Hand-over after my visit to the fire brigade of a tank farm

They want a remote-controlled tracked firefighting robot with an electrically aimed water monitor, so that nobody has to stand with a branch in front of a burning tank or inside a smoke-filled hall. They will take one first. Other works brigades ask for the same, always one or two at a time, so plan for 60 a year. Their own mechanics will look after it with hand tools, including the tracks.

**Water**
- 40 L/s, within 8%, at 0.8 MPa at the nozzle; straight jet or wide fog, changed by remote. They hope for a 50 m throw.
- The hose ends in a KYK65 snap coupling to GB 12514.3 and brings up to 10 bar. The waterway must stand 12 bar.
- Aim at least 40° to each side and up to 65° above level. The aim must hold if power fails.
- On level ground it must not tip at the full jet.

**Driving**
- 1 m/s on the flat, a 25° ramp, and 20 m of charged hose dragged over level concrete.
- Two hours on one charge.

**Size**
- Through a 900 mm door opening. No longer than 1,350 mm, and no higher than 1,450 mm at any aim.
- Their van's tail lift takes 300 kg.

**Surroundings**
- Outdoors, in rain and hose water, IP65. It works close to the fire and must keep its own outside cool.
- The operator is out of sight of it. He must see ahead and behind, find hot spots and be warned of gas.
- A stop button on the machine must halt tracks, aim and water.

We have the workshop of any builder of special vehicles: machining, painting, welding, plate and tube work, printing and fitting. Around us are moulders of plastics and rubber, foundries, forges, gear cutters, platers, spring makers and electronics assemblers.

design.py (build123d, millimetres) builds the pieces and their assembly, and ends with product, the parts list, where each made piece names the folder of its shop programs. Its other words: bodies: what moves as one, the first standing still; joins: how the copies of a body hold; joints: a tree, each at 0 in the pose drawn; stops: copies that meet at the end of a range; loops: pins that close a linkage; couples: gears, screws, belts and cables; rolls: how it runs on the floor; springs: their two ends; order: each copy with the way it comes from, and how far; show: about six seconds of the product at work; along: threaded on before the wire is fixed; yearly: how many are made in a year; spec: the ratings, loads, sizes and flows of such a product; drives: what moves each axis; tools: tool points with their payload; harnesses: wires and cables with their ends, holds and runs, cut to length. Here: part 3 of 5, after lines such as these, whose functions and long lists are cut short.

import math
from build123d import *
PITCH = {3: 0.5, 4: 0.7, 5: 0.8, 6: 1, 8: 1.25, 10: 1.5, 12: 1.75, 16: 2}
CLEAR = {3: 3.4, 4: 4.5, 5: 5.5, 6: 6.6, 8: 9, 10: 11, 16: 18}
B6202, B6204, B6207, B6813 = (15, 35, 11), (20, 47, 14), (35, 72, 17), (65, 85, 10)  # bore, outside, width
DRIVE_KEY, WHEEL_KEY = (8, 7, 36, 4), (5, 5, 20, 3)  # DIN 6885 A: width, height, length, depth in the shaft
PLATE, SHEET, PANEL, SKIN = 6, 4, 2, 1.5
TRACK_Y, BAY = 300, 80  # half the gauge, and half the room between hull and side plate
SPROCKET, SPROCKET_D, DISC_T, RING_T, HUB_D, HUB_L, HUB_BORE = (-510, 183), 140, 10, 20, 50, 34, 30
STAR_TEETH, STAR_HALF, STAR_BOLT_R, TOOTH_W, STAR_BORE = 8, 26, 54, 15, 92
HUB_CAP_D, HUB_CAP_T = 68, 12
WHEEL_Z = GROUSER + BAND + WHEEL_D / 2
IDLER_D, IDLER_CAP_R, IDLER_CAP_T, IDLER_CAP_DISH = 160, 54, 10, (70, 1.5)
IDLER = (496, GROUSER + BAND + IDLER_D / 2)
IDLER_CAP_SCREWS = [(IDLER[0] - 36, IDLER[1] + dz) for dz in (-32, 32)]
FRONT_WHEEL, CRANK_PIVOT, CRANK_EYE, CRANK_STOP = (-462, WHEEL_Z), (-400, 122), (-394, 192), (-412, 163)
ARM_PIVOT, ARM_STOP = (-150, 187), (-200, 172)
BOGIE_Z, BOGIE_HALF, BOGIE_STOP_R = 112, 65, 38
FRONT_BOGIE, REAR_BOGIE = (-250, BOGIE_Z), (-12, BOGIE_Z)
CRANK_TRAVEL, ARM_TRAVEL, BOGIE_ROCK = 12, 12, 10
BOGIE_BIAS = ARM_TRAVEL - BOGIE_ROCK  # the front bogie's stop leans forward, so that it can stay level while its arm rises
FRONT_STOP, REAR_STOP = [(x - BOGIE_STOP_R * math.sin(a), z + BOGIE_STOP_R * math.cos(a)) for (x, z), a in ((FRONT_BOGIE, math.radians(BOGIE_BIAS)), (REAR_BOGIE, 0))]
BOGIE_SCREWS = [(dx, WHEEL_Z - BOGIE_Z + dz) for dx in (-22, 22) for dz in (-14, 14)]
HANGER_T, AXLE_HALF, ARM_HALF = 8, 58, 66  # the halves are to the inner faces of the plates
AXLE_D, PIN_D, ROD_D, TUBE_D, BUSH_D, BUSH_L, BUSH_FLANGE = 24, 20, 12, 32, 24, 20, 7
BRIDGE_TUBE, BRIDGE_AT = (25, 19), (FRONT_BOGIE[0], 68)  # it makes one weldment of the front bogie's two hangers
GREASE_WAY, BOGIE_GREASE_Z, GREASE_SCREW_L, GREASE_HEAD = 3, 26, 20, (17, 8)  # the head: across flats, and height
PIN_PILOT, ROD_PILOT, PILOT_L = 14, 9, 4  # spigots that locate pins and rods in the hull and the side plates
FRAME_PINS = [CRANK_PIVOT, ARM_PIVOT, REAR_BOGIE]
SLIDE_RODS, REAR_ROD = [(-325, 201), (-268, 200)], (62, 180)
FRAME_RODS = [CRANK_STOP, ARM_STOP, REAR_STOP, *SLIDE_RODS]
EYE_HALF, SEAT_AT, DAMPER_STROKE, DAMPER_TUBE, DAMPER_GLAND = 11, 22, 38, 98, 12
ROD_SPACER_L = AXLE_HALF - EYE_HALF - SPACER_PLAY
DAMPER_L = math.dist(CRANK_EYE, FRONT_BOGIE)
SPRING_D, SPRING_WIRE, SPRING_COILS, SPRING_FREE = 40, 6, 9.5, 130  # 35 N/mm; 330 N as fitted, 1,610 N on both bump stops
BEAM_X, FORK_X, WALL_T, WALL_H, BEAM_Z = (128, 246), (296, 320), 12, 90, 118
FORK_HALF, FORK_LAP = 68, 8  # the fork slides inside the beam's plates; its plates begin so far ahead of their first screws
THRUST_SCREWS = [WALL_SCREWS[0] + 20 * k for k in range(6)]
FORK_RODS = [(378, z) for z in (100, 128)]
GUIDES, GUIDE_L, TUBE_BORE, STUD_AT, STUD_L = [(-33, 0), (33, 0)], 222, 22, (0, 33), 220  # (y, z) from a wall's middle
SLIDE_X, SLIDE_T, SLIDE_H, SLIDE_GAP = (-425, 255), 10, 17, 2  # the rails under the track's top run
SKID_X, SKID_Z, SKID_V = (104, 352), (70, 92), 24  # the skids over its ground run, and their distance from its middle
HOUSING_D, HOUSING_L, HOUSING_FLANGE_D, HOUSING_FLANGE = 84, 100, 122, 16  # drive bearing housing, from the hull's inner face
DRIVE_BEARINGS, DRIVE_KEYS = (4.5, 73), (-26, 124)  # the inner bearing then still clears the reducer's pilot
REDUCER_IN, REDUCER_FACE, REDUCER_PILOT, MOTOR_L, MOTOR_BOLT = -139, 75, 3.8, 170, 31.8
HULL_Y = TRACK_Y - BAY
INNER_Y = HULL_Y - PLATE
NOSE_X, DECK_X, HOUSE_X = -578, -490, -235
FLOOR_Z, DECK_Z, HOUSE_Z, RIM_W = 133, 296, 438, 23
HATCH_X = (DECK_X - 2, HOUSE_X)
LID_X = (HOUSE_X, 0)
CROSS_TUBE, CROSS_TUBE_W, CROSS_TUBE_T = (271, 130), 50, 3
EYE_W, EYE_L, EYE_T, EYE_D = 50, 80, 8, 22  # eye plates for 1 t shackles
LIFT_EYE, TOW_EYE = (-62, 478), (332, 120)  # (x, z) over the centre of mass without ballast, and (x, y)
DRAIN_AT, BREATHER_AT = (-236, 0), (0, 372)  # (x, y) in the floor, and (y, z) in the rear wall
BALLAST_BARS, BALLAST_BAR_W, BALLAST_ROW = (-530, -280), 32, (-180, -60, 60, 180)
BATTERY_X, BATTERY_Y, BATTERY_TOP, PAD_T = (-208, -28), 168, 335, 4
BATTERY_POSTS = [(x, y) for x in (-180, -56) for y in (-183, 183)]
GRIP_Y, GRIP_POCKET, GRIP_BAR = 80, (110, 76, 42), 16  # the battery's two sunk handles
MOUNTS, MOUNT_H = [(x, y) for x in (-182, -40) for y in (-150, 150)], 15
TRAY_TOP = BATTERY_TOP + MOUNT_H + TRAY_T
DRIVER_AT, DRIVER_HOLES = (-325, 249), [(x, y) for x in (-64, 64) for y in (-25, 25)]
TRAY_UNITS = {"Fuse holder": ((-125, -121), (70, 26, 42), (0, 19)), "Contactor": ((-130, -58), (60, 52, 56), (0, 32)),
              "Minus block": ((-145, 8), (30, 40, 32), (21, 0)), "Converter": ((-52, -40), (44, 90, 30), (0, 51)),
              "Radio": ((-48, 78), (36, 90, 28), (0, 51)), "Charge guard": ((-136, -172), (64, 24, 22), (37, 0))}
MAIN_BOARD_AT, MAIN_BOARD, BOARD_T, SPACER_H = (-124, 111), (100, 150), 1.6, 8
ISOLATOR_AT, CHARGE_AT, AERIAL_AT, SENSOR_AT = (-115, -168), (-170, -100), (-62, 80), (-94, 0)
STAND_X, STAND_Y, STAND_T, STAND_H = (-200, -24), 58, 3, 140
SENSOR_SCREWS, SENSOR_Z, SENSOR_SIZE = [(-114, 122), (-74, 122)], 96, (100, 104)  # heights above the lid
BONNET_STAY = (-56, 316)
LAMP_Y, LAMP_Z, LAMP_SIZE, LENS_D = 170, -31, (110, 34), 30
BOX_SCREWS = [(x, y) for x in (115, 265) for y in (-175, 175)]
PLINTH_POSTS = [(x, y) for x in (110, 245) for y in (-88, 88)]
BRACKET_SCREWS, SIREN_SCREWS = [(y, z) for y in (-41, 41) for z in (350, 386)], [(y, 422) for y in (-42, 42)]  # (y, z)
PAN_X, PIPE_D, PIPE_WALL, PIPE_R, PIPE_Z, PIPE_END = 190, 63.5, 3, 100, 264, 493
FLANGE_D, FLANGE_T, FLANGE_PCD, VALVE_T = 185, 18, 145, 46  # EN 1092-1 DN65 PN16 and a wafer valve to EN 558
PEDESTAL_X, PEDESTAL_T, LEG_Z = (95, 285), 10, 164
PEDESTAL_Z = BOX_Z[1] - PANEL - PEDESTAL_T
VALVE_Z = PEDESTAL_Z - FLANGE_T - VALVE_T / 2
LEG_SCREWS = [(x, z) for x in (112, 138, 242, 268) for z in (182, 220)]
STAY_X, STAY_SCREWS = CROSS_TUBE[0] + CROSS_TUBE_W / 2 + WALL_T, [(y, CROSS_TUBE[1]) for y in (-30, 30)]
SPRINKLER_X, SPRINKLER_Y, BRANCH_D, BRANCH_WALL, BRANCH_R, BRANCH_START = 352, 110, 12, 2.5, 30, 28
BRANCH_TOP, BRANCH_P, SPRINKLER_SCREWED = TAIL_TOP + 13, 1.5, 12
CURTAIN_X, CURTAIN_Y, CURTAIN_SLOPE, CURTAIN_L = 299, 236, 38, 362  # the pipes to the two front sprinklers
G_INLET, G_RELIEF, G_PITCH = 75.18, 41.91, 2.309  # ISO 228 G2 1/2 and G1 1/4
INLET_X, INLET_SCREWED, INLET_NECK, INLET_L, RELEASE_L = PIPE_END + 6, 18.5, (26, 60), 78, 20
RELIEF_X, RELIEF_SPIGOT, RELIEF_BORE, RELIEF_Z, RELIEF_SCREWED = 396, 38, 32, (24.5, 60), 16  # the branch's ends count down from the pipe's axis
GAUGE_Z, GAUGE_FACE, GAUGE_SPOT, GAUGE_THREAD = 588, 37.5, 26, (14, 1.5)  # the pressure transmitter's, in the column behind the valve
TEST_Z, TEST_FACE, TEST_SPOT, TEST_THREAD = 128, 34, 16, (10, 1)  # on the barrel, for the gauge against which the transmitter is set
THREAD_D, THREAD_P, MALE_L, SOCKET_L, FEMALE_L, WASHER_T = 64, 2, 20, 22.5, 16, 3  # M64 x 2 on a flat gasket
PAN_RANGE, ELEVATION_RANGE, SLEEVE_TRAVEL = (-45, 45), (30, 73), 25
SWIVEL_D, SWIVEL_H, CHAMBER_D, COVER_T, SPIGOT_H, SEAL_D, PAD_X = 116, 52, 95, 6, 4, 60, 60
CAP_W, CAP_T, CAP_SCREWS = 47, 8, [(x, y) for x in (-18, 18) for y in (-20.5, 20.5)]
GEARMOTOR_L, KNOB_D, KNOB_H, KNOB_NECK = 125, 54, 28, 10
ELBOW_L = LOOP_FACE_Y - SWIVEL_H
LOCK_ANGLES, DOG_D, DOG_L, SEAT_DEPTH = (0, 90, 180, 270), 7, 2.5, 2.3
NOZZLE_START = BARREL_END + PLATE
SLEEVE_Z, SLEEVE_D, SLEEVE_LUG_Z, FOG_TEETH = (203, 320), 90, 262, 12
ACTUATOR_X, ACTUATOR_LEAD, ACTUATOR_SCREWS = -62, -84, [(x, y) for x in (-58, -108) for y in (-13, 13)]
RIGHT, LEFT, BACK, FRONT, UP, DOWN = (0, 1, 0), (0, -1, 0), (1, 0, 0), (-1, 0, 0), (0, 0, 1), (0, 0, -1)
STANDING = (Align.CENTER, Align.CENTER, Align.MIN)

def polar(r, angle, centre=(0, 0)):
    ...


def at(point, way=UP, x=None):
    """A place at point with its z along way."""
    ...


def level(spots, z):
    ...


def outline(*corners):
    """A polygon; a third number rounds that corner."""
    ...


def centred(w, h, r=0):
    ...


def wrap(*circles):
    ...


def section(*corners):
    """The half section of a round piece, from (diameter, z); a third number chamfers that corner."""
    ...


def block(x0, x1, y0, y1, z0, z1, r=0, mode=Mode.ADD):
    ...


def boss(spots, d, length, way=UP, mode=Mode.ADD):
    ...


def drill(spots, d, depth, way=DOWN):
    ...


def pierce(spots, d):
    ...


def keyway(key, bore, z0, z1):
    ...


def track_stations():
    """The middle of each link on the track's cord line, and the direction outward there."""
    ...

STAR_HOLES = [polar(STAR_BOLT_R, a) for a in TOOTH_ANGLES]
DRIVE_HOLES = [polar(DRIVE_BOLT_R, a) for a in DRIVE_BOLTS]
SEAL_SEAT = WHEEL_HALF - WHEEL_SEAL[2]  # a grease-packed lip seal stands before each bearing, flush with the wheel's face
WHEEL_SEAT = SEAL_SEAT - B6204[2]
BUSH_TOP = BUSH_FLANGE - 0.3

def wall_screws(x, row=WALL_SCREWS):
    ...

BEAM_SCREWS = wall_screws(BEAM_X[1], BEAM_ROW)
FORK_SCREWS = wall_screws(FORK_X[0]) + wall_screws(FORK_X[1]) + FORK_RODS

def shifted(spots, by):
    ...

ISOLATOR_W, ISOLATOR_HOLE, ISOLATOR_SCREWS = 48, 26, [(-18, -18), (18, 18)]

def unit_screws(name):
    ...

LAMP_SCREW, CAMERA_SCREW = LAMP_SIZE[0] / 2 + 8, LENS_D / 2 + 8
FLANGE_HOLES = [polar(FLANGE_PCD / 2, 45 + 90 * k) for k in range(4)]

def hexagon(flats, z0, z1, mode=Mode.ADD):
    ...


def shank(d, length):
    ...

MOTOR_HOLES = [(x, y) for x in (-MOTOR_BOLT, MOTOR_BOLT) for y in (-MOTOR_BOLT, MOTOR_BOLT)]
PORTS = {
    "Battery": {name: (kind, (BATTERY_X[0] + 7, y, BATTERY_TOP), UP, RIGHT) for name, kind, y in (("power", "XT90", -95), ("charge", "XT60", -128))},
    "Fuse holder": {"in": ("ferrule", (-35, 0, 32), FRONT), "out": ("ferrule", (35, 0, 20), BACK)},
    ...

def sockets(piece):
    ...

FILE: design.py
def make_reducer_case():
    with BuildPart() as p:
        boss([(0, 0, 0)], 120, 14, DOWN)
        block(-60, 60, -44, 44, -14, 0, mode=Mode.INTERSECT)
        boss([(0, 0, 0)], B6207[1] - 0.08, REDUCER_PILOT)
        boss([(0, 0, 0)], 86, -REDUCER_IN, DOWN)
        block(-44, REDUCER_FACE, -43, 43, REDUCER_IN - 43, REDUCER_IN + 43, 3)
        drill([(0, 0, 4)], 58, 4)
        drill([(0, 0, 0)], 44.1, -REDUCER_IN)
        drill([(REDUCER_FACE, 0, REDUCER_IN)], 32.1, REDUCER_FACE + 1, FRONT)
        drill([(REDUCER_FACE, 0, REDUCER_IN)], 70, 4, FRONT)
        drill([(0, 0, -55.9)], 72.2, 30.2)
        drill([(REDUCER_FACE - 37.9, 0, REDUCER_IN)], 46.2, 12.2, FRONT)
        drill(DRIVE_HOLES, 8, 14)
        drill([(REDUCER_FACE, y, REDUCER_IN + z) for y, z in MOTOR_HOLES], 6, 14, FRONT)
    return p.part


def make_reducer_output():
    with BuildPart() as p:
        boss([(0, 0, 1)], 44, -REDUCER_IN - 15.2, DOWN)
        boss([(0, 0, -56)], 72, 30, DOWN)  # planet carrier
        drill([(0, 0, 1)], 25, 52)
        keyway(DRIVE_KEY, 25, -51, 1)
    return p.part


def make_reducer_input():
    with BuildPart() as p:
        boss([(0, 0, 5)], 32, REDUCER_FACE - 5)
        boss([(0, 0, 38)], 46, 12)  # bevel pinion
        drill([(0, 0, 5)], 19, 32, UP)
        block(0, 12.3, -3, 3, 5, 37, mode=Mode.SUBTRACT)
    return p.part


def make_track_motor():
    with BuildPart() as p:
        block(-40, 40, -40, 40, -MOTOR_L, 0, 4)
        with Locations(*level(MOTOR_HOLES, -MOTOR_L)):
            Box(17, 17, MOTOR_L - 10, align=STANDING, mode=Mode.SUBTRACT)
        block(40, 54, -22, 22, -MOTOR_L + 4, -MOTOR_L + 30)  # cable outlet
        boss([(0, 0, 0)], 69.96, 3)
        pierce(MOTOR_HOLES, CLEAR[6])
        drill([(0, 0, 3)], 19.06, MOTOR_L - 10)
        drill([(0, 0, -20)], 47, 80)
    return p.part


def make_track_rotor():
    with BuildPart() as p:
        boss([(0, 0, 35)], 18.98, MOTOR_L + 20, DOWN)
        boss([(0, 0, -20.2)], 46, 79.6, DOWN)
        block(0, 12, -2.99, 2.99, 8, 33)
    return p.part


def damper_end(bore):
    boss([(0, -EYE_HALF, 0)], bore + 10, 2 * EYE_HALF, RIGHT)
    boss([(0, 0, 0)], 14, SEAT_AT)
    boss([(0, 0, SEAT_AT - 7)], 2 * EYE_HALF - 0.4, 3)
    boss([(0, 0, SEAT_AT)], SPRING_D - 2 * SPRING_WIRE - 1, 4)
    drill([(0, -EYE_HALF, 0)], bore, 2 * EYE_HALF, RIGHT)


def make_damper_body():
    with BuildPart() as p:
        damper_end(ROD_D + 0.08)
        boss([(0, 0, SEAT_AT - 4)], SPRING_D + 2, 4)
        boss([(0, 0, SEAT_AT)], 24, DAMPER_TUBE - SEAT_AT)
        drill([(0, 0, DAMPER_TUBE - DAMPER_GLAND)], 18.06, DAMPER_STROKE + 8)
        drill([(0, 0, DAMPER_TUBE)], 8.06, DAMPER_GLAND)
    return p.part


def make_damper_rod():
    piston = DAMPER_L - DAMPER_TUBE + DAMPER_GLAND
    with BuildPart() as p:
        damper_end(PIN_D + 0.02)
        boss([(0, 0, SEAT_AT)], 8, piston - SEAT_AT)
        boss([(0, 0, piston)], 18, 8)
    return p.part


def make_spring_collar():
    with BuildPart() as p:
        boss([(0, 0, SEAT_AT - 4)], SPRING_D + 2, 4)
        extrude(wrap(((0, 0), 7.1), ((0, 30), 7.1)), SEAT_AT, mode=Mode.SUBTRACT)
    return p.part


def make_valve_body():
    with BuildPart() as p:
        Cylinder(58, VALVE_T)
        boss([(0, 0, 0)], 32, 106, RIGHT)
        block(-42, 42, 105, 200, -38, 38, 10)
        Sphere(31, mode=Mode.SUBTRACT)
        pierce([(0, 0)], 58)
        drill([(0, -45, 0)], 12.06, 175, RIGHT)
        sockets("Valve body")
    return p.part


def make_valve_disc():
    with BuildPart() as p:
        Sphere(30.9)
        Box(6, 70, 70, mode=Mode.INTERSECT)
        boss([(0, -44.9, 0)], 12, 174.8, RIGHT)
    return p.part


def make_inlet_coupling():
    # The male half of a DN65 snap coupling (GB 12514.3, KYK65): the hose's claws catch behind the nose, and the release ring lifts them
    (neck, nose), floor, bore = INLET_NECK, INLET_SCREWED + WASHER_T - 0.5, PIPE_D - 2 * PIPE_WALL
    with BuildPart() as p:
        revolve(section((G_INLET, 0), (84, 0, 1), (84, neck, 2), (64, neck), (64, nose), (68.5, nose), (68.5, INLET_L, 2.5), (bore, INLET_L), (bore, floor), (G_INLET, floor)), Axis.Z)
        with PolarLocations(42, 4, 45):  # notches for a hook spanner
            Box(4, 8, 2 * neck, mode=Mode.SUBTRACT)
    return p.part


def make_release_ring():
    z = INLET_NECK[0]
    with BuildPart() as p:
        revolve(section((64.3, z), (86, z, 0.5), (86, z + 4, 0.5), (68.5, z + 4), (68.5, z + RELEASE_L, 1), (64.3, z + RELEASE_L)), Axis.Z)
    return p.part


def make_relief_valve():
    # Its poppet lifts toward the spring's dome, and the water leaves by the two windows
    with BuildPart() as p:
        hexagon(50, 0, 18)
        revolve(section((0, 18), (56, 18, 2), (56, 64, 4), (38, 64), (38, 98, 3), (0, 98)), Axis.Z)
        hexagon(17, 98, 106)
        drill([(0, 0, 0)], G_RELIEF, RELIEF_SCREWED + 3, UP)
        drill([(0, 0, 0)], RELIEF_BORE, 26, UP)
        drill([(0, -30, 45)], 28, 60, RIGHT)
    return p.part


def make_pressure_transmitter():
    with BuildPart() as p:
        revolve(section(*shank(GAUGE_THREAD[0], 11), (GAUGE_THREAD[0], 0), (20, 0), (20, 54, 1.5), (0, 54)), Axis.Z)
        hexagon(22, 0, 9)
        sockets("Pressure transmitter")
    return p.part


def make_sprinkler():
    with BuildPart() as p:
        revolve(section((BRANCH_D, 0), (18, 0), (18, 28, 3), (8, 28), (3, 26.5), (3, 24), (9, 21), (9, 15), (BRANCH_D, 15)), Axis.Z)
        hexagon(19, 0, 12)
        drill([(0, 0, 0)], BRANCH_D, 12, UP)
    return p.part


def make_gearmotor():
    with BuildPart() as p:
        extrude(centred(CAP_W, SWIVEL_H, 5), -CAP_T)
        revolve(section((0, 0), (46, 0), (46, -52), (43, -54), (43, -98), (46, -100), (46, -GEARMOTOR_L, 5), (0, -GEARMOTOR_L)), Axis.Z)
        revolve(section((26, 0), (B6202[1] - 0.07, 0), (B6202[1] - 0.07, 2.9, 0.4), (26, 2.9)), Axis.Z)
        pierce(CAP_SCREWS, CLEAR[4])
        drill([(0, 0, 0)], 8.04, 20)
        drill([(0, 0, -20)], 30, 10.2)
    return p.part


def make_gearmotor_shaft():
    with BuildPart() as p:
        revolve(section((0, -30.1), (29, -30.1), (29, -20.1), (7.98, -20.1), (7.98, 25, 0.5), (0, 25)), Axis.Z)
        block(3.5, 5, -4, 4, 8, 25, mode=Mode.SUBTRACT)
    return p.part


def make_nozzle_actuator():
    with BuildPart() as p:
        block(-124, -47, -22, 22, 0, 48, 10)
        boss([(ACTUATOR_X, 0, 0)], 26, 84)
        boss([(-104, 0, 0)], 38, 66)
        boss([(-104, 0, 0)], 16, 82)  # hand override
        drill([(ACTUATOR_X, 0, 84)], 14.06, 30)
        drill([(ACTUATOR_X, 0, 58)], 18.06, SLEEVE_TRAVEL + 12)
        drill(ACTUATOR_SCREWS, 5, 10, UP)
    return p.part


def make_actuator_rod():
    eye = SLEEVE_LUG_Z - NOZZLE_START
    with BuildPart() as p:
        boss([(ACTUATOR_X, 0, 21)], 18, 12)
        boss([(ACTUATOR_X, 0, 21)], 14, eye - 28)
        block(-SLEEVE_D / 2 - 24, -SLEEVE_D / 2 + 0.05, -8, 8, eye - 8, eye + 8)
        drill([(-80, 0, eye)], CLEAR[6], 40, BACK)
    return p.part


def make_battery():
    middle, (length, width, depth) = sum(BATTERY_X) / 2, GRIP_POCKET
    with BuildPart() as p:
        block(*BATTERY_X, -BATTERY_Y, BATTERY_Y, FLOOR_Z + SHEET + PAD_T - 0.5, BATTERY_TOP, 6)
        block(*BATTERY_X, -194, 194, BATTERY_TOP - SHEET, BATTERY_TOP, 6)
        pierce(BATTERY_POSTS, 10)
        drill(level(MOUNTS, BATTERY_TOP), 6, 10)
        for y in (-GRIP_Y, GRIP_Y):
            extrude(Pos(middle, y, BATTERY_TOP) * centred(length, width, 8), -depth, mode=Mode.SUBTRACT)
            boss([(middle - length / 2, y, BATTERY_TOP - GRIP_BAR / 2 - 1)], GRIP_BAR, length, BACK)
        sockets("Battery")
    return p.part


def make_servo_driver():
    with BuildPart() as p:
        block(-70, 70, -40, 40, 0, 4, 3)
        block(-57, 57, -40, 40, 4, 36, 3)
        for y in (-34, -28, -22, 22, 28, 34):  # cooling grooves
            block(-57, 57, y - 1.5, y + 1.5, 30, 36, mode=Mode.SUBTRACT)
        pierce(DRIVER_HOLES, CLEAR[4])
        sockets("Servo driver")
    return p.part


def make_tray_unit(name):
    _, (length, width, high), (dx, dy) = TRAY_UNITS[name]
    with BuildPart() as p:
        extrude(centred(length, width, 3), high)
        chamfer(p.edges().group_by(Axis.Z)[-1], 2)
        extrude(centred(2 * dx + 10, 2 * dy + 10, 2), 4)
        pierce(unit_screws(name), CLEAR[4])
        sockets(name)
        for kind, (x, y, _), way, *_ in PORTS[name].values():
            if kind == "ferrule":  # the well of its clamp screw
                drill([(x - 7 * way[0], y, high)], 6, 4)
    return p.part


def make_isolator():
    with BuildPart() as p:
        extrude(centred(ISOLATOR_W, ISOLATOR_W, 4), -40)
        boss([(0, 0, 0)], 25, 14)
        block(-11, 11, -4, 4, 14, 28, 2)
        drill(ISOLATOR_SCREWS, 4, 10)
        sockets("Isolator")
    return p.part


def make_charge_socket():
    with BuildPart() as p:
        revolve(section((0, -16), (20, -16), (20, 0), (30, 0), (30, 4), (26, 4), (26, 16, 2), (0, 16)), Axis.Z)
    return p.part


def make_aerial(high):
    with BuildPart() as p:
        revolve(section((0, -8), (12, -8), (12, 0), (17, 0), (17, 8), (11, 12), (10, 40), (6, high, 1), (0, high)), Axis.Z)
    return p.part


def make_sensor_head():
    (length, high), y = SENSOR_SIZE, STAND_Y - STAND_T
    with BuildPart() as p:
        extrude(Plane.XZ * outline((-length / 2, 0, 6), (length / 2, 0, 6), (length / 2, high, 40), (-length / 2, high, 44)), y, both=True)
        for dy, d in ((-25, 42), (27, 32)):  # daylight and thermal lens
            boss([(-length / 2, dy, 34)], d, 8, FRONT)
            drill([(-length / 2 - 8, dy, 34)], d - 6, 5, BACK)
        for side in (-1, 1):
            drill([(x - SENSOR_AT[0], side * y, z - SENSOR_Z) for x, z in SENSOR_SCREWS], 6, 12, (0, -side, 0))
    return p.part


def make_headlamp():
    with BuildPart() as p:
        extrude(centred(2 * LAMP_SCREW + 14, LAMP_SIZE[1] + 8, 5), -34)
        extrude(centred(*LAMP_SIZE, 6), 5)
        drill([(-LAMP_SCREW, 0), (LAMP_SCREW, 0)], 5, 12)
        sockets("Headlamp")
    return p.part


def make_front_camera():
    with BuildPart() as p:
        extrude(centred(2 * CAMERA_SCREW + 14, 40, 5), -34)
        boss([(0, 0, 0)], LENS_D, 8)
        drill([(0, 0, 8)], LENS_D - 8, 3)
        drill([(-CAMERA_SCREW, 0), (CAMERA_SCREW, 0)], 5, 12)
        sockets("Front camera")
    return p.part


def make_rear_camera():
    with BuildPart() as p:
        block(-20, 20, -14, 14, 0, 12, 4)
        boss([(0, 0, 0)], 18, 26)
        block(-22, 18, -22, 22, 24, 68, 5)
        block(-26, 30, -25, 25, 68, 71, 5)  # heat shield
        boss([(18, 0, 46)], LENS_D, 10, BACK)
        drill([(28, 0, 46)], LENS_D - 8, 3, FRONT)
        drill([(-12, 0), (12, 0)], 4, 10, UP)
        sockets("Rear camera")
    return p.part

def make_siren():
    with BuildPart() as p:
        extrude(centred(100, 24, 6), 4)
        revolve(section((0, 0), (44, 0), (44, 22), (60, 44), (54, 44), (24, 26), (0, 34)), Axis.Z)
        pierce([(y, 0) for y, _ in SIREN_SCREWS], CLEAR[6])
        sockets("Siren")
    return p.part


def make_stop_button():
    with BuildPart() as p:
        revolve(section((0, -34), (21, -34), (21, -14), (22, -14), (22, 0), (30, 0), (30, 8), (20, 10), (20, 16), (40, 16), (40, 30), (0, 30)), Axis.Z)
        fillet(p.edges().sort_by(Axis.Z)[-1], 9)
        sockets("Stop button")
    return p.part


# ================================================================ list of pieces
RED, BLACK, RUBBER, SILVER, GREY = "#b81a1a paint", "#232024 paint", "black rubber", "#cfcdd0 paint", "#5c5a5e paint"
S235, DC01, ALU, ALU_SHEET, STAINLESS = "mild steel S235", "steel DC01", "aluminium 6061-T6", "aluminium 5052-H32", "stainless steel 304"
PIECES = {}


def made(material, finish, *names):
    for name in names:
        PIECES[name] = {"folder": name.lower().replace(" ", "_"), "material": material, "finish": finish}


def bought(name, sold_as, material, finish, grams, *threads):
    PIECES[name] = {"bought": sold_as, "material": material, "finish": finish, "grams": grams, "threads": sum(threads, [])}


def threads(spots, d, depth, way=DOWN, male=False, pitch=None):
    return [{"male": male, "d": d, "pitch": pitch or PITCH[d], "from": Vector(p), "to": Vector(p) + Vector(way) * depth} for p in spots]


def axial(z0, z1, male, d=THREAD_D, pitch=THREAD_P):
    return threads([(0, 0, z0)], d, z1 - z0, UP, male, pitch)


made(S235, BLACK, "Belly", "Hull side", "House wall", "Hatch rim", "Lid rim", "Lid", "Cross tube", "Battery post", "Bonnet stay", "Stay pad", "Thrust wall", "Beam wall", "Fork wall",
     "Guide tube", "Rear plate", "Fork plate", "Bogie plate", "Bogie hanger", "Crank plate", "Swing plate", "Pivot tube", "Bogie tube", "Pedestal top", "Pedestal side",
     "Bogie bridge", "Camera bracket", "Bracket foot", "Skid", "Eye plate", "Ballast bar", "Ballast plate")
made("steel C45", BLACK, "Sprocket hub")
made("acetal (POM)", "black plastic", "Slide rail")
made(S235, "#38363a paint", "Rail", "Rail foot", "Sensor base", "Sensor cheek")
made(S235, RED, "Side plate", "Rail strip", "Hatch")
made(DC01, RED, "Bonnet", "Nose panel", "Arrow trim", "Chevron trim", "Flank trim", "Rear box", "Door", "Upper door trim", "Lower door trim", "Plinth", "Plinth side",
     "Tail box", "Tail side", "Cowl", "Cowl side")
made(ALU, BLACK, "Sprocket", "Sprocket ring", "Bearing housing", "Road wheel", "Idler", "Column", "Column flange", "Barrel",
     "Nozzle sleeve", "Control box", "Control plate", "Hand knob")
made(ALU, RED, "Hub cap", "Idler cap")
made(ALU, "aluminium", "Swivel housing", "Swivel cover", "Worm cap", "Nozzle body", "Baffle", "Actuator plate")
made(ALU_SHEET, "aluminium", "Tray")
made(ALU_SHEET, BLACK, "Control lid", "Camera hood")
made("aluminium A356", SILVER, "Loop", "Outlet elbow")
made(STAINLESS, "stainless steel", "Riser", "Riser flange", "Pipe stay", "Inlet nipple", "Relief branch", "Sprinkler pipe", "Curtain pipe", "Spindle", "Pan spindle",
     "Pan stop", "Elevation stop", "Spider", "Crank spacer", "Wheel spacer", "Idler spacer")
made("stainless steel 303", "stainless steel", "Wheel axle", "Idler axle", "Pivot pin", "Bogie pin", "Door knob", "Plinth post", "Baffle stem")
made("alloy steel 42CrMo4", "zinc steel", "Drive shaft", "Tie rod", "Crank rod", "Swing rod", "Fork rod", "Grease screw")
made("alloy steel 42CrMo4", "steel", "Worm")
made("phosphor bronze", "bronze", "Pivot bush", "Worm wheel")
made("spring steel", "#7a2428 paint", "Suspension spring")
made("rubber CR", RUBBER, "Track", "Tyre")
made("rubber EPDM", RUBBER, "Battery pad", "Thread gasket", "Nozzle bumper")
made("rubber NBR", RUBBER, "Flange gasket")
made("foam", RUBBER, "Plinth seal", "Hatch gasket", "Lid gasket", "Control gasket")
made("silicone", RUBBER, "Isolator gasket")
made("FR4", "green plastic", "Main board", "Monitor board")
PIECES["Pan knob"] = {**PIECES["Hand knob"], "finish": SILVER}

PIECES["Outlet elbow"]["threads"] = threads([(ELBOW_L, 0, 0)], THREAD_D, FEMALE_L, FRONT, pitch=THREAD_P)
PIECES["Barrel"]["threads"] = axial(ELBOW_L - MALE_L, ELBOW_L - MALE_L + FEMALE_L, True) + axial(NOZZLE_START + MALE_L, NOZZLE_START + MALE_L - FEMALE_L, True)
PIECES["Nozzle body"]["threads"] = axial(NOZZLE_START, NOZZLE_START + FEMALE_L, False)
PIECES["Sprinkler pipe"]["threads"] = threads([(SPRINKLER_Y, BRANCH_TOP - PIPE_Z)], BRANCH_D, 16, LEFT, True, BRANCH_P)
PIECES["Curtain pipe"]["threads"] = threads([(CURTAIN_Y, CURTAIN_L)], BRANCH_D, 16, LEFT, True, BRANCH_P)
PIECES["Inlet nipple"]["threads"] = threads([(0, 0, INLET_X + INLET_SCREWED - PIPE_END)], G_INLET, 17, DOWN, True, G_PITCH)
PIECES["Relief branch"]["threads"] = threads([(0, 0, RELIEF_Z[1])], G_RELIEF, 19, DOWN, True, G_PITCH)
PIECES["Grease screw"]["threads"] = axial(-GREASE_SCREW_L, -3, True, 10, PITCH[10])
for name, half, depth in (("Pivot pin", BAY + PILOT_L, 20 + PILOT_L), ("Bogie pin", ARM_HALF, 20)):
    PIECES[name]["threads"] = threads([(0, 0, half)], 10, depth) + threads([(0, 0, -half)], 10, depth, UP)
PIECES["Door knob"]["threads"] = axial(0, 10, False, 6, 1)
PIECES["Plinth post"]["threads"] = axial(-11, -2, True, 6, 1)
PIECES["Pedestal top"]["threads"] = threads(PLINTH_POSTS + BOX_SCREWS, 6, PEDESTAL_T, UP)

REDUCER = "right-angle planetary reducer, size 90, 25:1, hollow output 25, 120 N m"
TRACK_MOTOR = "servo motor 80 frame 48 V 880 W 2.8 N m 3000 rpm (4000 at most) with encoder and 4 N m spring brake"
GEARMOTOR = "planetary gear motor 24 V 40 W 50:1 4.8 N m 60 rpm, IP67, with 16-turn absolute encoder and suppression capacitors"
ACTUATOR = "linear actuator 24 V 10 W 400 N, stroke 25, IP67, with potentiometer and suppression capacitors"
VALVE = "wafer butterfly valve DN65 PN16 with EPDM liner, 24 V 15 W actuator with potentiometer, which shuts on stored charge when its supply fails"
COUPLING = "snap coupling KYK65 (GB 12514.3), male half with release ring, G2 1/2 female, PN16"
DAMPER = "coil-over damper, 165 between eyes, stroke 38"
bought("Reducer case", REDUCER, "steel", "aluminium", 5200, threads(DRIVE_HOLES, 8, 14), threads([(REDUCER_FACE, y, REDUCER_IN + z) for y, z in MOTOR_HOLES], 6, 14, FRONT))
bought("Reducer output", REDUCER, "steel", "steel", 1200)
bought("Reducer input", REDUCER, "steel", "steel", 350)
bought("Track motor", TRACK_MOTOR, "aluminium", BLACK, 2900)
bought("Track rotor", TRACK_MOTOR, "steel", "steel", 1100)
bought("Gearmotor", GEARMOTOR, "aluminium", SILVER, 680)
bought("Gearmotor shaft", GEARMOTOR, "steel", "steel", 70)
bought("Nozzle actuator", ACTUATOR, "aluminium", GREY, 560, threads(ACTUATOR_SCREWS, 5, 10, UP))
bought("Actuator rod", ACTUATOR, "stainless steel", GREY, 130)
bought("Valve body", VALVE, "aluminium", "#27508c paint", 2600)
bought("Valve disc", VALVE, "stainless steel", "stainless steel", 260)
bought("Inlet coupling", COUPLING, "stainless steel", "stainless steel", 640, axial(0, INLET_SCREWED, False, G_INLET, G_PITCH))
bought("Release ring", COUPLING, "stainless steel", "stainless steel", 135)
bought("Inlet gasket", "flat gasket 74 x 58 x 3 for G2 1/2", "rubber EPDM", RUBBER, 6)
bought("Relief valve", "pressure relief valve G1 1/4, set to 11 bar, fitted with thread sealant", "brass", "chrome", 950, axial(0, RELIEF_SCREWED + 3, False, G_RELIEF, G_PITCH))
bought("Pressure transmitter", "pressure transmitter 16 bar, 24 V, 0 to 10 V, M14x1.5 with seal, IP67", "stainless steel", "stainless steel", 80, axial(0, -11, True, *GAUGE_THREAD))
bought("Sprinkler", "full-cone swirl nozzle 120 degrees, 12 L/min at 8 bar, M12x1.5, fitted with thread sealant", "brass", "chrome", 45, axial(0, 15, False, BRANCH_D, BRANCH_P))
bought("Swivel seal", "rotary swivel seal 60 x 67.5 x 3.2, water-proof polyurethane on a rubber energiser", "TPU", "#30889c plastic", 4)
bought("Track cords", "calendered aramid cord ply 130 x 2, wound endless, 60 kN", "aramid", "#c8b060 plastic", 850)
bought("Damper body", DAMPER, "steel", BLACK, 290)
bought("Spring collar", DAMPER, "steel", BLACK, 30)
bought("Damper rod", DAMPER, "steel", "chrome", 160)
bought("Battery", "lithium battery 48 V 40 Ah in a steel case, with BMS protection and thermistor", "steel", GREY, 22000, threads(level(MOUNTS, BATTERY_TOP), 6, 10))
bought("Servo driver", "servo driver 48 V 25 A (60 A peak) with CAN and brake output", "aluminium", "#30343c paint", 480)
bought("Fuse holder", "fuse holder with 40 A slow DC fuse 14 x 51", "PA6", "#d8d8d0 plastic", 110)
bought("Contactor", "DC contactor 100 A 80 V with precharge, coil 24 V 4 W", "PA6", "black plastic", 330)
bought("Charge guard", "blocking diode module 100 V 20 A with 12 A DC fuse", "aluminium", "#30343c paint", 70)
bought("Minus block", "distribution block 80 A, 4 ways", "PA6", "#2850a0 plastic", 70)
bought("Converter", "DC-DC converter 48 V to 24 V 200 W with input fuse", "aluminium", "aluminium", 280)
bought("Radio", "radio modem with video link, 24 V 5 W, external antenna", "aluminium", "#304878 paint", 150)
bought("Isolator", "battery isolator switch 100 A 60 V, IP67", "PA6", "#c02020 plastic", 150, threads(ISOLATOR_SCREWS, 4, 10))
bought("Charge socket", "charge socket 2-pole 20 A with cap, IP67", "PA6", "black plastic", 30, axial(0, -16, True, 20, 1.5))
bought("Deck aerial", "whip antenna 260 mm, bulkhead M12, with coax lead", "PA6", "#a8a8ac plastic", 45, axial(0, -8, True, 12, 1.5))
bought("Monitor aerial", "whip antenna 95 mm with 3.3 V remote-control receiver in its foot, bulkhead M12", "PA6", "#77757a plastic", 25, axial(0, -8, True, 12, 1.5))
bought("Sensor head", "infrared and daylight camera with six-gas detector, 24 V 8 W, IP67", "aluminium", "#bdb9ae paint", 1400,
       *[threads([(x - SENSOR_AT[0], side * (STAND_Y - STAND_T), z - SENSOR_Z) for x, z in SENSOR_SCREWS], 6, 12, (0, -side, 0)) for side in (-1, 1)])
bought("Headlamp", "LED headlamp 24 V 10 W, IP67", "aluminium", "#f0f0e8 plastic", 220, threads([(-LAMP_SCREW, 0), (LAMP_SCREW, 0)], 5, 12))
bought("Front camera", "driving camera 24 V 2 W, IP67", "aluminium", BLACK, 130, threads([(-CAMERA_SCREW, 0), (CAMERA_SCREW, 0)], 5, 12))
bought("Rear camera", "reversing camera 24 V 2 W on a foot, IP67", "aluminium", BLACK, 190, threads([(-12, 0), (12, 0)], 4, 10, UP))
bought("Siren", "alarm siren 24 V 5 W, IP66", "aluminium", BLACK, 150)
bought("Stop button", "emergency stop button 22 mm, normally closed, IP67", "PA6", "#d01818 plastic", 45, axial(0, -14, True, 22, 1))
bought("Button nut", "panel nut M22x1", "PA6", "black plastic", 3, axial(0, 6, False, 22, 1))
bought("Rubber mount", "anti-vibration mount 20 x 15, M6 stud and socket", "steel", RUBBER, 16, axial(0, -8, True, 6, 1), threads([(0, 0, MOUNT_H)], 6, 8))
bought("Board spacer", "hexagon spacer M3 x 8, male and female", "brass", "brass", 1.5, axial(0, -5, True, 3, 0.5), threads([(0, 0, SPACER_H)], 3, 6))
bought("Drive key", "parallel key DIN 6885 A 8x7x36", "steel", "steel", 15)
bought("Wheel key", "parallel key DIN 6885 A 5x5x20", "steel", "steel", 4)
bought("Drive seal", "double-lip shaft seal 35x55x8", "rubber NBR", RUBBER, 14)
bought("Worm seal", "shaft seal 15x25x5", "rubber NBR", RUBBER, 3)
bought("Wheel seal", "double-lip shaft seal 25x47x7 with stainless spring", "rubber NBR", RUBBER, 12)
bought("Pivot seal", "sealing ring G 20x26x4", "rubber NBR", RUBBER, 2)
bought("Grease nipple", "flush grease nipple DIN 3405, drive-in shank 6", "stainless steel", "stainless steel", 1.2)
bought("Cover stop", "spacer sleeve 6.4 x 10 x 4", "stainless steel", "stainless steel", 1.5)
bought("Control stop", "spacer sleeve 4.3 x 7 x 2", "stainless steel", "stainless steel", 0.4)
# A bearing between a k5 shaft and an N7 seat in aluminium has the wider clearance C3
for number, kind, inner, outer in (("6202", "2RS C3", 14, 31), ("6204", "2RS C3", 34, 72), ("6207", "2RS C3", 90, 200), ("6813", "2RS", 40, 90)):
    bought(f"Inner ring {number}", f"deep groove ball bearing {number}-{kind}", "steel", "steel", inner)
    bought(f"Outer ring {number}", f"deep groove ball bearing {number}-{kind}", "steel", "steel", outer)
PIECES |= {"Nut M16": {"bought": "ISO4032 M16"}, "Thin nut M16": {"bought": "ISO4035 M16"}, "Clinch nut": {"bought": "CLINCH M6"}, "Wave washer": {"bought": "DIN137 M6"},
           "Spindle O-ring": {"bought": "ORING 58x2.5", "material": "rubber EPDM"}, "Sleeve O-ring": {"bought": "ORING 65.5x2.5", "material": "rubber EPDM"},
           "Gland nut": {"bought": "ISO4035 M12x1.5"}, "Gland M12": {"bought": "GLAND M12", "finish": "black plastic"}, "Gland M16": {"bought": "GLAND M16", "finish": "black plastic"}}
bought("Conduit gland", "conduit gland M12x1.5 with cable seal, for corrugated conduit NW 10, IP67", "PA6", "black plastic", 6, axial(0, -8, True, 12, 1.5))
bought("Tie mount", "adhesive cable tie mount 20 x 20", "PA6", "black plastic", 1)
for name in ("Riser clamp", "Loop clamp", "Elbow clamp"):
    bought(name, "stainless band clip 60 to 80 with cable tie bridge", "stainless steel", "stainless steel", 14)
bought("Grommet", "cable grommet 6 x 14 for 2 mm sheet", "rubber EPDM", RUBBER, 1)
bought("Drain plug", "screw plug DIN 908 M16x1.5 with bonded seal", "stainless steel", "stainless steel", 20, axial(0, -8, True, 16, 1.5))
bought("Test plug", "screw plug DIN 910 M10x1 with bonded seal", "stainless steel", "blackened steel", 11, axial(0, -8, True, *TEST_THREAD))
bought("Breather", "membrane vent plug M16x1.5, IP67", "PA6", "black plastic", 4, axial(0, -8, True, 16, 1.5))

# ================================================================ places, in the order of assembly
SCREW_KINDS = {"Button screw": "ISO7380", "Cap screw": "ISO4762", "Countersunk screw": "ISO10642", "Set screw": "ISO4026", "Hex bolt": "ISO4017", "Stud": "ROD"}
OTHER_SCREWS = {"Flange screw": "flanged button head screw ISO 7380-2", "Dog screw": "dog point set screw ISO 4028"}
PLACES, BODIES, JOINS, TIES = {}, {"hull": []}, [], {}
JOINTS, STOPS, LOOPS, COUPLES, SPRINGS, DRIVES = [], [], [], [], [], []


def put(piece, place=Location(), body="hull", **joins):
    """Places a copy, joins it (weld=[copies], press=[copies], ...) and gives its name."""
    PLACES.setdefault(piece, []).append(place)
    name = f"{piece}-{len(PLACES[piece])}"
    BODIES.setdefault(body, []).append(name)
    JOINS.extend([name, other, how] for how, others in joins.items() for other in others)
    return name


def step(copies, way=None, travel=60, **more):
    return [{"put": [copies] if isinstance(copies, str) else copies, **({"from": Vector(way), "travel": travel} if way else {}), **more}]


def group(name, steps, way=None, travel=60, **more):
    return [{"group": name, "steps": steps}] + step(f"@{name}", way, travel, **more)


def along(frame, way=UP):
    return (frame * Pos(Vector(way))).position - frame.position


def within(frame, *point):
    return (frame * Pos(*point)).position


def screws(kind, d, length, spots, way=UP, frame=Location(), body="hull", travel=None, path=None):
    """Stainless screws with their heads at spots, which go in from way. Their thread lock also seals those that pass through the hull."""
    piece = f"{kind} M{d}x{length}, thread lock"
    if kind in SCREW_KINDS:
        PIECES[piece] = {"bought": f"{SCREW_KINDS[kind]} M{d}x{length}", "material": "stainless steel", "finish": "stainless steel"}
    else:
        bought(piece, f"{OTHER_SCREWS[kind]} M{d}x{length}", "stainless steel", "stainless steel", 4.5, axial(0, DOG_L * (kind == "Dog screw") - length, True, d, PITCH[d]))
    names = [put(piece, frame * at(p, way), body) for p in spots]
    return step(names, path=path) if path else step(names, along(frame, way), travel or length + 4)


def bearing(number, place, shaft, shaft_body, housing, housing_body):
    """Both rings, pressed in."""
    return [put(f"Inner ring {number}", place, shaft_body, press=[shaft]), put(f"Outer ring {number}", place, housing_body, press=[housing])]


def hinge(name, on, point, axis=RIGHT, moves=None, **more):
    JOINTS.append({"name": name, "type": "hinge", "on": on, "moves": moves or name, "at": point, "axis": axis, **more})


def upright(y0, y1, origin=(0, 0)):
    """The place of a flat piece that is drawn in (x, z) and lies between y0 and y1."""
    return at((origin[0], max(y0, y1), origin[1]), LEFT)


def hull_weldment():
    """Every seam of the tub is welded all along, and leak tested."""
    belly = put("Belly")
    sides = [put("Hull side", upright(s * INNER_Y, s * HULL_Y), weld=[belly]) for s in (-1, 1)]
    wall = put("House wall", at((HOUSE_X, 0, 0), BACK), weld=sides)
    steps = step(belly) + step([put("Battery post", Pos(x, y, FLOOR_Z + SHEET), weld=[belly]) for x, y in BATTERY_POSTS], UP, 30) + step(sides[0], LEFT)
    tube = put("Cross tube", at((CROSS_TUBE[0], 0, CROSS_TUBE[1]), RIGHT), weld=sides)
    steps += step(tube, RIGHT) + step(wall, RIGHT) + step(sides[1], RIGHT) + step(put("Stay pad", at((STAY_X - WALL_T, 0, 0), BACK), weld=[tube]), BACK)
    steps += step(put("Hatch rim", Pos(0, 0, DECK_Z), weld=[*sides, wall, belly]), UP, 160) + step(put("Lid rim", Pos(0, 0, HOUSE_Z), weld=[*sides, wall, belly]), UP)
    for s, side in zip((-1, 1), sides):
        walls = [put(piece, at((x, s * TRACK_Y, BEAM_Z), (s, 0, 0), (0, s, 0)), weld=[side]) for piece, x in zip(("Thrust wall", "Beam wall"), BEAM_X)]
        steps += step([*walls, put("Bonnet stay", at((BONNET_STAY[0], s * HULL_Y, BONNET_STAY[1]), (0, s, 0)), weld=[side]),
                       put("Eye plate", upright(s * HULL_Y, s * (HULL_Y + EYE_T), LIFT_EYE), weld=[side])], (0, s, 0))
        steps += step([put("Skid", upright(s * TRACK_Y + e * SKID_V, s * TRACK_Y + e * (SKID_V + PLATE)), weld=walls) for e in (1, -1)], DOWN)
        steps += step(put("Eye plate", at((TOW_EYE[0], s * TOW_EYE[1], CROSS_TUBE[1] + CROSS_TUBE_W / 2), UP, LEFT), weld=[tube]), UP)
    steps += step([put("Ballast bar", Pos(x, 0, FLOOR_Z - WALL_T), weld=[belly]) for x in BALLAST_BARS], DOWN)
    return steps + step(put("Drain plug", at((*DRAIN_AT, FLOOR_Z), DOWN)), DOWN, 20) + step(put("Breather", at((0, *BREATHER_AT), BACK)), BACK, 20)


def running_gear(side, s):
    """One side's drive, suspension, tensioner and track; s is -1 on the left."""
    out, inward = (0, s, 0), (0, -s, 0)
    spot = lambda p, v=0: (p[0], s * (TRACK_Y + v), p[1])  # v: outward from the track's middle
    across = lambda p, v=0, e=1: at(spot(p, e * v), (0, e * s, 0))  # e: 1 in the outer half, -1 in the inner
    flat = lambda v, t, e=1, origin=(0, 0): upright(s * (TRACK_Y + e * v), s * (TRACK_Y + e * (v + t)), origin)
    fix = lambda d, length, spots, v, e=1, body="hull": screws("Button screw", d, length, [spot(p, e * v) for p in spots], (0, e * s, 0), body=body)
    both = lambda d, length, spots, v, body="hull": fix(d, length, spots, v, 1, body) + fix(d, length, spots, v, -1, body)
    sprocket, rotor, crank, arm = (f"{side} {name}" for name in ("sprocket", "motor rotor", "crank", "swing arm"))
    cords = put("Track cords", at(spot((0, 0)), LEFT))
    track = put("Track", at(spot((0, 0)), LEFT), overmould=[cords])

    # The spigots of pins and rods are bedded in retaining compound, which seals the hull and keeps them from turning
    hull_side = f"Hull side-{1 + (s > 0)}"
    pins, rods = ([put(piece, across(p), glue=[hull_side]) for p in spots] for piece, spots in (("Pivot pin", FRAME_PINS), ("Tie rod", [*FRAME_RODS, REAR_ROD])))
    steps = step(pins + rods, out)
    for kind, d, length, spots in (("Button screw", 10, 20, FRAME_PINS), ("Flange screw", 6, 16, [*FRAME_RODS, REAR_ROD])):
        for x, z in spots:
            from_above = [(0, -s * 200, 0), (sum(LID_X if x > HOUSE_X else HATCH_X) / 2 - x, 0, 0), (0, 0, 320)] if x < 0 and z > FLOOR_Z else None
            steps += screws(kind, d, length, [spot((x, z), -BAY - PLATE)], inward, travel=70, path=from_above)

    # Motor, reducer, keyed shaft and sprocket. The reducer bears 120 N m for good and 1.6 times that in starting; the drivers limit the peak to 160
    cos, sin = polar(1, track_stations()[0][1])
    fixed, turning = (at(spot(SPROCKET, INNER_Y - TRACK_Y), out, x) for x in (BACK, (cos, 0, sin)))
    housing, shaft = put("Bearing housing", fixed), put("Drive shaft", turning, sprocket)
    cartridge = step(shaft)
    for z, way in zip(DRIVE_BEARINGS, (inward, out)):
        cartridge += step(bearing("6207", fixed * Pos(0, 0, z), shaft, sprocket, housing, "hull"), way, 80)
    cartridge = step(housing) + group(f"{side} shaft", cartridge, inward, 150) + step(put("Drive seal", fixed * Pos(0, 0, HOUSING_L - 8), press=[housing]), out)
    cartridge += step([put("Drive key", turning * at((d / 2 - DRIVE_KEY[3], 0, z), BACK, UP), sprocket) for d, z in zip((25, HUB_BORE), DRIVE_KEYS)], (cos, 0, sin), 20)
    cartridge += step(put("Flange gasket", fixed * Pos(0, 0, PLATE)), inward)
    steps += group(f"{side} bearing housing", cartridge, out)
    flange = at((SPROCKET[0] + REDUCER_FACE, s * (INNER_Y + REDUCER_IN), SPROCKET[1]), FRONT, UP)
    reducer = [put("Reducer case", fixed), put("Reducer output", turning, sprocket), put("Reducer input", flange, rotor)]
    motor = [put("Track motor", flange), put("Track rotor", flange, rotor)]
    steps += step(reducer, path=[(0, -s * 52, 0), (140, 0, 0), (0, 0, 200)]) + screws("Button screw", 8, 30, level(DRIVE_HOLES, HOUSING_FLANGE), frame=fixed)
    steps += step(motor, path=[(37, 0, 0), (0, 0, 55), (-33, 0, 0), (0, 0, 150)]) + screws("Cap screw", 6, 20, level(MOTOR_HOLES, -10), DOWN, flange, travel=260)
    middle = turning * Pos(0, 0, TRACK_Y - INNER_Y)
    star = put("Sprocket", middle, sprocket)
    drums = step(star) + step(put("Sprocket hub", middle * Pos(0, 0, STAR_HALF), sprocket), out)
    drums += step(put("Sprocket ring", middle * at((0, 0, -STAR_HALF), DOWN), sprocket), inward)
    for e, t in ((1, DISC_T), (-1, RING_T)):
        drums += screws("Button screw", 6, t + 10, level(STAR_HOLES, e * (STAR_HALF + t)), (0, 0, e), middle, sprocket)
    steps += group(f"{side} drive wheel", drums, out, 120) + step(put("Hub cap", middle * Pos(0, 0, STAR_HALF + HUB_L), sprocket), out)
    steps += screws("Countersunk screw", 10, 30, [(0, 0, STAR_HALF + HUB_L + HUB_CAP_T)], UP, middle, sprocket)
    hinge(sprocket, "hull", spot(SPROCKET), LEFT)
    hinge(rotor, "hull", flange.position, (s, 0, 0))
    COUPLES.append({"follows": rotor, "drive": sprocket, "ratio": 25, "between": [reducer[2], reducer[1]], "unit": True})
    DRIVES.append({"joint": sprocket, "by": motor, "rated": 62, "peak": 160, "speed": 960, "brake": True})

    def wheel(name, p, carrier, piece="Road wheel", kind="Wheel"):
        """Spacers between the inner rings and the plates locate it along its axle. They are bedded in retaining compound, so that no water creeps in under them."""
        rim, pin = put(piece, across(p), name), put(f"{kind} axle", across(p), carrier)
        tread = put("Tyre", across(p), name, overmould=[rim]) if piece == "Road wheel" else rim
        first, second = (step(bearing("6204", across(p, WHEEL_SEAT, e), pin, carrier, rim, name), (0, e * s, 0)) for e in (1, -1))
        ends = []
        for e in (1, -1):
            ends += step(put(f"{kind} spacer", across(p, SEAL_SEAT, e), carrier, glue=[pin]), (0, e * s, 0), 40)
            ends += step(put("Wheel seal", across(p, SEAL_SEAT, e), name, press=[rim]), (0, e * s, 0), 40)
        hinge(name, carrier, spot(p), LEFT)
        COUPLES.append({"follows": name, "drive": sprocket, "between": [tread, star], "belt": track})
        return step(rim) + step(tread, in_place="poured") * (tread != rim) + first + step(pin, inward, 150) + second + ends

    def bushes(body, p, tubes, half):
        """They go into the welded and reamed tubes. The seals' lips look outward, so that fresh grease drives dirt out."""
        pressed, sealed = [], []
        for e, tube in zip((1, -1), tubes):
            place = across(p, half - BUSH_FLANGE, e)
            bush = put("Pivot bush", place, body, press=[tube])
            pressed += step(bush, (0, e * s, 0))
            sealed += step(put("Pivot seal", place * at((0, 0, BUSH_TOP - 0.2), DOWN), body, press=[bush]), (0, e * s, 0), 20)
        return pressed + sealed

    def grease_points(spots, v, body="hull"):
        heads = [put("Grease screw", across(p, v), body) for p in spots]
        nipples = [put("Grease nipple", across(p, v + GREASE_HEAD[1]), body, press=[head]) for p, head in zip(spots, heads)]
        return step(heads, out, 30) + step(nipples, out, 20)

    def lever(body, p, plate_piece, v):
        tube = put("Pivot tube", across(p), body)
        outer, inner = (put(plate_piece, flat(v, PLATE, e), body, weld=[tube]) for e in (1, -1))
        return step(tube) + step(outer, out) + step(inner, inward) + bushes(body, p, [tube, tube], BAY), outer

    def bogie(name, p, carrier, stop, split=False):
        """A split bogie has a short tube in each hanger with the damper's eye between them, and a bridge below."""
        ends = [e * BOGIE_ROCK - BOGIE_BIAS * split for e in (-1, 1)]
        hinge(name, carrier, spot(p), range=ends)
        tubes = [put("Bogie tube", across(p, 0, e), name) for e in (1, -1)] if split else [put("Pivot tube", across(p), name)] * 2
        hangers = [put("Bogie hanger", flat(AXLE_HALF - HANGER_T, HANGER_T, e, p), name, weld=[tube]) for e, tube in zip((1, -1), tubes)]
        built = step(tubes[0]) + step(hangers[0], out)
        if split:
            built += step([put("Bogie bridge", across(BRIDGE_AT, HANGER_T - AXLE_HALF), name, weld=hangers), tubes[1]], inward)
        built += step(hangers[1], inward) + bushes(name, p, tubes, ARM_HALF if split else BAY)
        for e, tube in zip((1, -1), tubes if split else []):
            built += step(put("Pivot seal", across(p, EYE_HALF + 0.7, e), name, press=[tube]), path=[(0, -e * s * 10, 0), (0, 0, 60)])
        STOPS.extend({"joint": name, "at": end, "between": [hangers[1], stop]} for end in ends)
        axles = [(p[0] + dx, WHEEL_Z) for dx in (-BOGIE_HALF, BOGIE_HALF)]
        outer, inner = (step(put("Bogie plate", flat(AXLE_HALF, PLATE, e, p), name), (0, e * s, 0)) + fix(6, 12, shifted(BOGIE_SCREWS, p), AXLE_HALF + PLATE, e, name) for e in (1, -1))
        wheels = sum((group(f"{name} wheel {k}", wheel(f"{name} wheel {k}", q, name), DOWN, 80) for k, q in enumerate(axles, 1)), [])
        return built + outer + wheels + fix(8, 20, axles, AXLE_HALF + PLATE, 1, name) + inner + fix(8, 20, axles, AXLE_HALF + PLATE, -1, name)

    # Crank and swing arm lean on each other through one coil-over damper, which stands on the front bogie's pin
    hinge(crank, "hull", spot(CRANK_PIVOT), range=[0, CRANK_TRAVEL])
    hinge(arm, "hull", spot(ARM_PIVOT), range=[0, ARM_TRAVEL])
    crank_rod, swing_rod = put("Crank rod", across(CRANK_EYE), crank), put("Swing rod", across(FRONT_STOP), arm)
    crank_steps, crank_plate = lever(crank, CRANK_PIVOT, "Crank plate", AXLE_HALF)
    crank_steps += group(f"{side} front wheel", wheel(f"{side} front wheel", FRONT_WHEEL, crank), DOWN, 80) + both(8, 20, [FRONT_WHEEL], AXLE_HALF + PLATE, crank)
    line = (Vector(spot(FRONT_BOGIE)) - Vector(spot(CRANK_EYE))).normalized()
    near, far = at(spot(CRANK_EYE), line, line.cross(Vector(RIGHT))), at(spot(FRONT_BOGIE), -line, line.cross(Vector(RIGHT)))
    tube, piston = f"{side} damper", f"{side} damper rod"
    spring = put("Suspension spring", near * Pos(0, 0, SEAT_AT), tube)
    strut = step([put("Damper body", near, tube), put("Damper rod", far, piston)]) + step(spring, line, 170)
    strut += step(put("Spring collar", far, piston), along(far, LEFT), 50) + step(crank_rod, out, 90)
    for e in (1, -1):
        strut += step(put("Crank spacer", across(CRANK_EYE, EYE_HALF + 0.3, e), crank), (0, e * s, 0), 70)
    rocker = bogie(f"{side} front bogie", FRONT_BOGIE, arm, swing_rod, split=True) + group(f"{side} strut", strut, -line, 80)
    rocker += step(put("Bogie pin", across(FRONT_BOGIE), arm), out, 140) + step(swing_rod, out, 140)
    linkage, swing_plate = lever(arm, ARM_PIVOT, "Swing plate", ARM_HALF)
    linkage += group(f"{side} front bogie", rocker, FRONT, 150) + both(6, 16, [FRONT_STOP], ARM_HALF + PLATE, arm)
    linkage += fix(10, 20, [FRONT_BOGIE], ARM_HALF + PLATE, -1, arm) + grease_points([FRONT_BOGIE], ARM_HALF + PLATE, arm)
    linkage += group(f"{side} crank", crank_steps, FRONT, 80) + both(6, 16, [CRANK_EYE], AXLE_HALF + PLATE, crank)
    steps += group(f"{side} linkage", linkage, out, 170) + group(f"{side} rear bogie", bogie(f"{side} rear bogie", REAR_BOGIE, "hull", rods[2]), out, 170)
    hinge(tube, crank, near.position)
    JOINTS.append({"name": piston, "type": "slide", "on": tube, "moves": piston, "at": near.position, "axis": -line, "range": [0, DAMPER_STROKE]})
    LOOPS.append({"between": [piston, arm], "at": far.position, "axis": RIGHT})
    SPRINGS.append({"copy": spring, "from": [tube, within(near, 0, 0, SEAT_AT)], "to": [piston, within(far, 0, 0, SEAT_AT)]})
    for name, travel, plate, stop in ((crank, CRANK_TRAVEL, crank_plate, rods[0]), (arm, ARM_TRAVEL, swing_plate, rods[1])):
        STOPS.extend({"joint": name, "at": end, "between": [plate, stop]} for end in (0, travel))

    # Two slide rails carry the top run, one on each side of the lugs
    for k in (-1, 0, 1):
        v = k * (ROD_SPACER_L + SLIDE_T) - ROD_SPACER_L / 2
        steps += step([put("Crank spacer", across(p, v)) for p in (SLIDE_RODS[0], REAR_ROD)], out, 170)
        steps += step(put("Slide rail", flat(v + ROD_SPACER_L, SLIDE_T)), out, 170) if k < 1 else []

    # The idler's fork slides on two tubes, 36 forward and 18 back. With the rear plate off, a 24 mm open-ended spanner reaches in over the outer tube,
    # where it swings 40 degrees, and sets the track's tension by the nuts at the thrust wall.
    thrust, *walls = (at((x, s * TRACK_Y, BEAM_Z), BACK) for x in (BEAM_X[0], *FORK_X))
    yokes = [put("Fork wall", wall) for wall in walls]
    fork = step(yokes[0]) + step([put("Guide tube", walls[1] * at(p, DOWN), weld=yokes) for p in level(GUIDES, WALL_T / 2)], FRONT) + step(yokes[1], BACK)
    fork += screws("Stud", 16, STUD_L, [(*STUD_AT, WALL_T / 2 + 4 - STUD_L)], DOWN, walls[0])
    fork += step(put("Thin nut M16", walls[0] * at((*STUD_AT, -WALL_T / 2), DOWN)), FRONT, STUD_L) + step(put("Nut M16", thrust * Pos(*STUD_AT, WALL_T / 2)), FRONT, 70)
    outer, inner = (put("Fork plate", flat(FORK_HALF, PLATE, e)) for e in (1, -1))
    fork += step(outer, out) + step([put("Fork rod", across(p)) for p in FORK_RODS], inward) + step(inner, inward) + both(6, 16, FORK_SCREWS, FORK_HALF + PLATE)
    fork += group(f"{side} idler", wheel(f"{side} idler", IDLER, "hull", "Idler", "Idler"), BACK, 150) + both(10, 20, [IDLER], FORK_HALF + PLATE)
    fork += step(put("Idler cap", across(IDLER, FORK_HALF + PLATE) * Pos(-IDLER[0], -IDLER[1])), out)
    fork += screws("Countersunk screw", 5, 16, [spot(p, FORK_HALF + PLATE + IDLER_CAP_T) for p in IDLER_CAP_SCREWS], out)
    steps += group(f"{side} fork", fork, BACK, 270) + step(put("Thin nut M16", thrust * at((*STUD_AT, -WALL_T / 2), DOWN)), path=[(-40, 0, 0), (0, s * 120, 0)])
    # The track is endless, with its cords vulcanised in. With the idler run forward it has 72 of slack, and 59 lift its lugs over the idler's rim;
    steps += step(cords, in_place="wound") + step(track, in_place="wound")
    steps += step([put("Side plate", flat(BAY, PLATE)), put("Rear plate", flat(BAY, PLATE))], out)
    steps += grease_points(FRAME_PINS, BAY + PLATE) + screws("Flange screw", 6, 16, [spot(p, BAY + PLATE) for p in (*FRAME_RODS, REAR_ROD)], out)
    return steps + fix(6, 16, wall_screws(BEAM_X[0], THRUST_SCREWS), BAY + PLATE) + fix(6, 14, BEAM_SCREWS, BAY + PLATE)


CURTAIN_WAY = Vector(FRONT).rotate(Axis.Y, CURTAIN_SLOPE)


def pipework():
    riser = put("Riser", at((0, 0, 0), LEFT))
    built = step(riser) + step(put("Riser flange", at((PAN_X, 0, VALVE_Z - VALVE_T / 2), DOWN), weld=[riser]), UP)
    for s in (-1, 1):
        built += step(put("Curtain pipe", at((CURTAIN_X, 0, PIPE_Z), Vector(0, s, 0).cross(CURTAIN_WAY), (0, s, 0)), weld=[riser]), (0, s, 0))
    built += step(put("Pipe stay", at((STAY_X, 0, 0), BACK), weld=[riser]), BACK, 220) + step(put("Inlet nipple", at((PIPE_END, 0, PIPE_Z), BACK), weld=[riser]), BACK)
    relief, inlet = at((RELIEF_X, 0, PIPE_Z), DOWN), at((INLET_X, 0, PIPE_Z), BACK)
    built += step(put("Relief branch", relief, weld=[riser]), DOWN)
    for s in (-1, 1):
        built += step(put("Sprinkler pipe", at((SPRINKLER_X, 0, PIPE_Z), (s, 0, 0), (0, s, 0)), weld=[riser]), (0, s, 0))
    steps = group("riser", built, BACK, 250) + screws("Button screw", 8, 16, [(STAY_X + PLATE, y, z) for y, z in STAY_SCREWS], BACK)
    steps += step(put("Relief valve", relief * Pos(0, 0, RELIEF_Z[1] - RELIEF_SCREWED)), DOWN, 20)
    coupling, stroke = [put("Inlet coupling", inlet), put("Release ring", inlet, "release ring")], INLET_NECK[1] - INLET_NECK[0] - RELEASE_L
    steps += group("inlet", step(coupling) + step(put("Inlet gasket", inlet * Pos(0, 0, INLET_SCREWED - 0.5)), FRONT, 30), BACK, 30)
    JOINTS.append({"name": "release ring", "type": "slide", "on": "hull", "moves": "release ring", "at": within(inlet, 0, 0, INLET_NECK[0]), "axis": BACK, "range": [0, stroke], "holds_by": "hand"})
    STOPS.extend({"joint": "release ring", "at": end, "between": coupling} for end in (0, stroke))
    for name, s, z in (("monitor", -1, 384), ("tail", 1, 371)):
        TIES[name] = put("Riser clamp", at((PAN_X, s * PIPE_D / 2, z), (0, s, 0)), clamp=[riser])
        steps += step(TIES[name], in_place="opened")
    valve = [put("Valve body", Pos(PAN_X, 0, VALVE_Z)), put("Valve disc", Pos(PAN_X, 0, VALVE_Z), "valve")]
    hinge("valve", "hull", (PAN_X, 0, VALVE_Z), range=[0, 90])
    DRIVES.append({"joint": "valve", "by": valve, "rated": 30, "peak": 50, "speed": 10})
    column = put("Column", Pos(PAN_X, 0, 0))
    steps += step(valve, UP) + group("column", step(column) + step(put("Column flange", Pos(PAN_X, 0, PEDESTAL_Z - FLANGE_T), weld=[column]), DOWN), UP)
    top = put("Pedestal top", Pos(0, 0, PEDESTAL_Z))
    steps += group("pedestal", step(top) + step([put("Pedestal side", upright(s * (INNER_Y - PLATE), s * INNER_Y), weld=[top]) for s in (-1, 1)], DOWN), UP, 600)
    for s in (-1, 1):
        steps += screws("Cap screw", 6, 12, [(x, s * (INNER_Y - PLATE), z) for x, z in LEG_SCREWS], (0, -s, 0))
    bolts = shifted(FLANGE_HOLES, (PAN_X, 0))
    steps += screws("Hex bolt", 16, 110, level(bolts, PEDESTAL_Z + PEDESTAL_T))
    for x, y, z in level(bolts, VALVE_Z - VALVE_T / 2 - FLANGE_T):
        steps += step(put("Nut M16", at((x, y, z), DOWN)), path=[(0, 0, -60), (PAN_X - x, y, 0), (0, 0, -340)])
    return steps


MAIN_BOARD_PLACE = Pos(*MAIN_BOARD_AT, TRAY_TOP + SPACER_H)
DRIVER_PLACES = [at((DRIVER_AT[0], s * INNER_Y, DRIVER_AT[1]), (0, -s, 0)) for s in (-1, 1)]
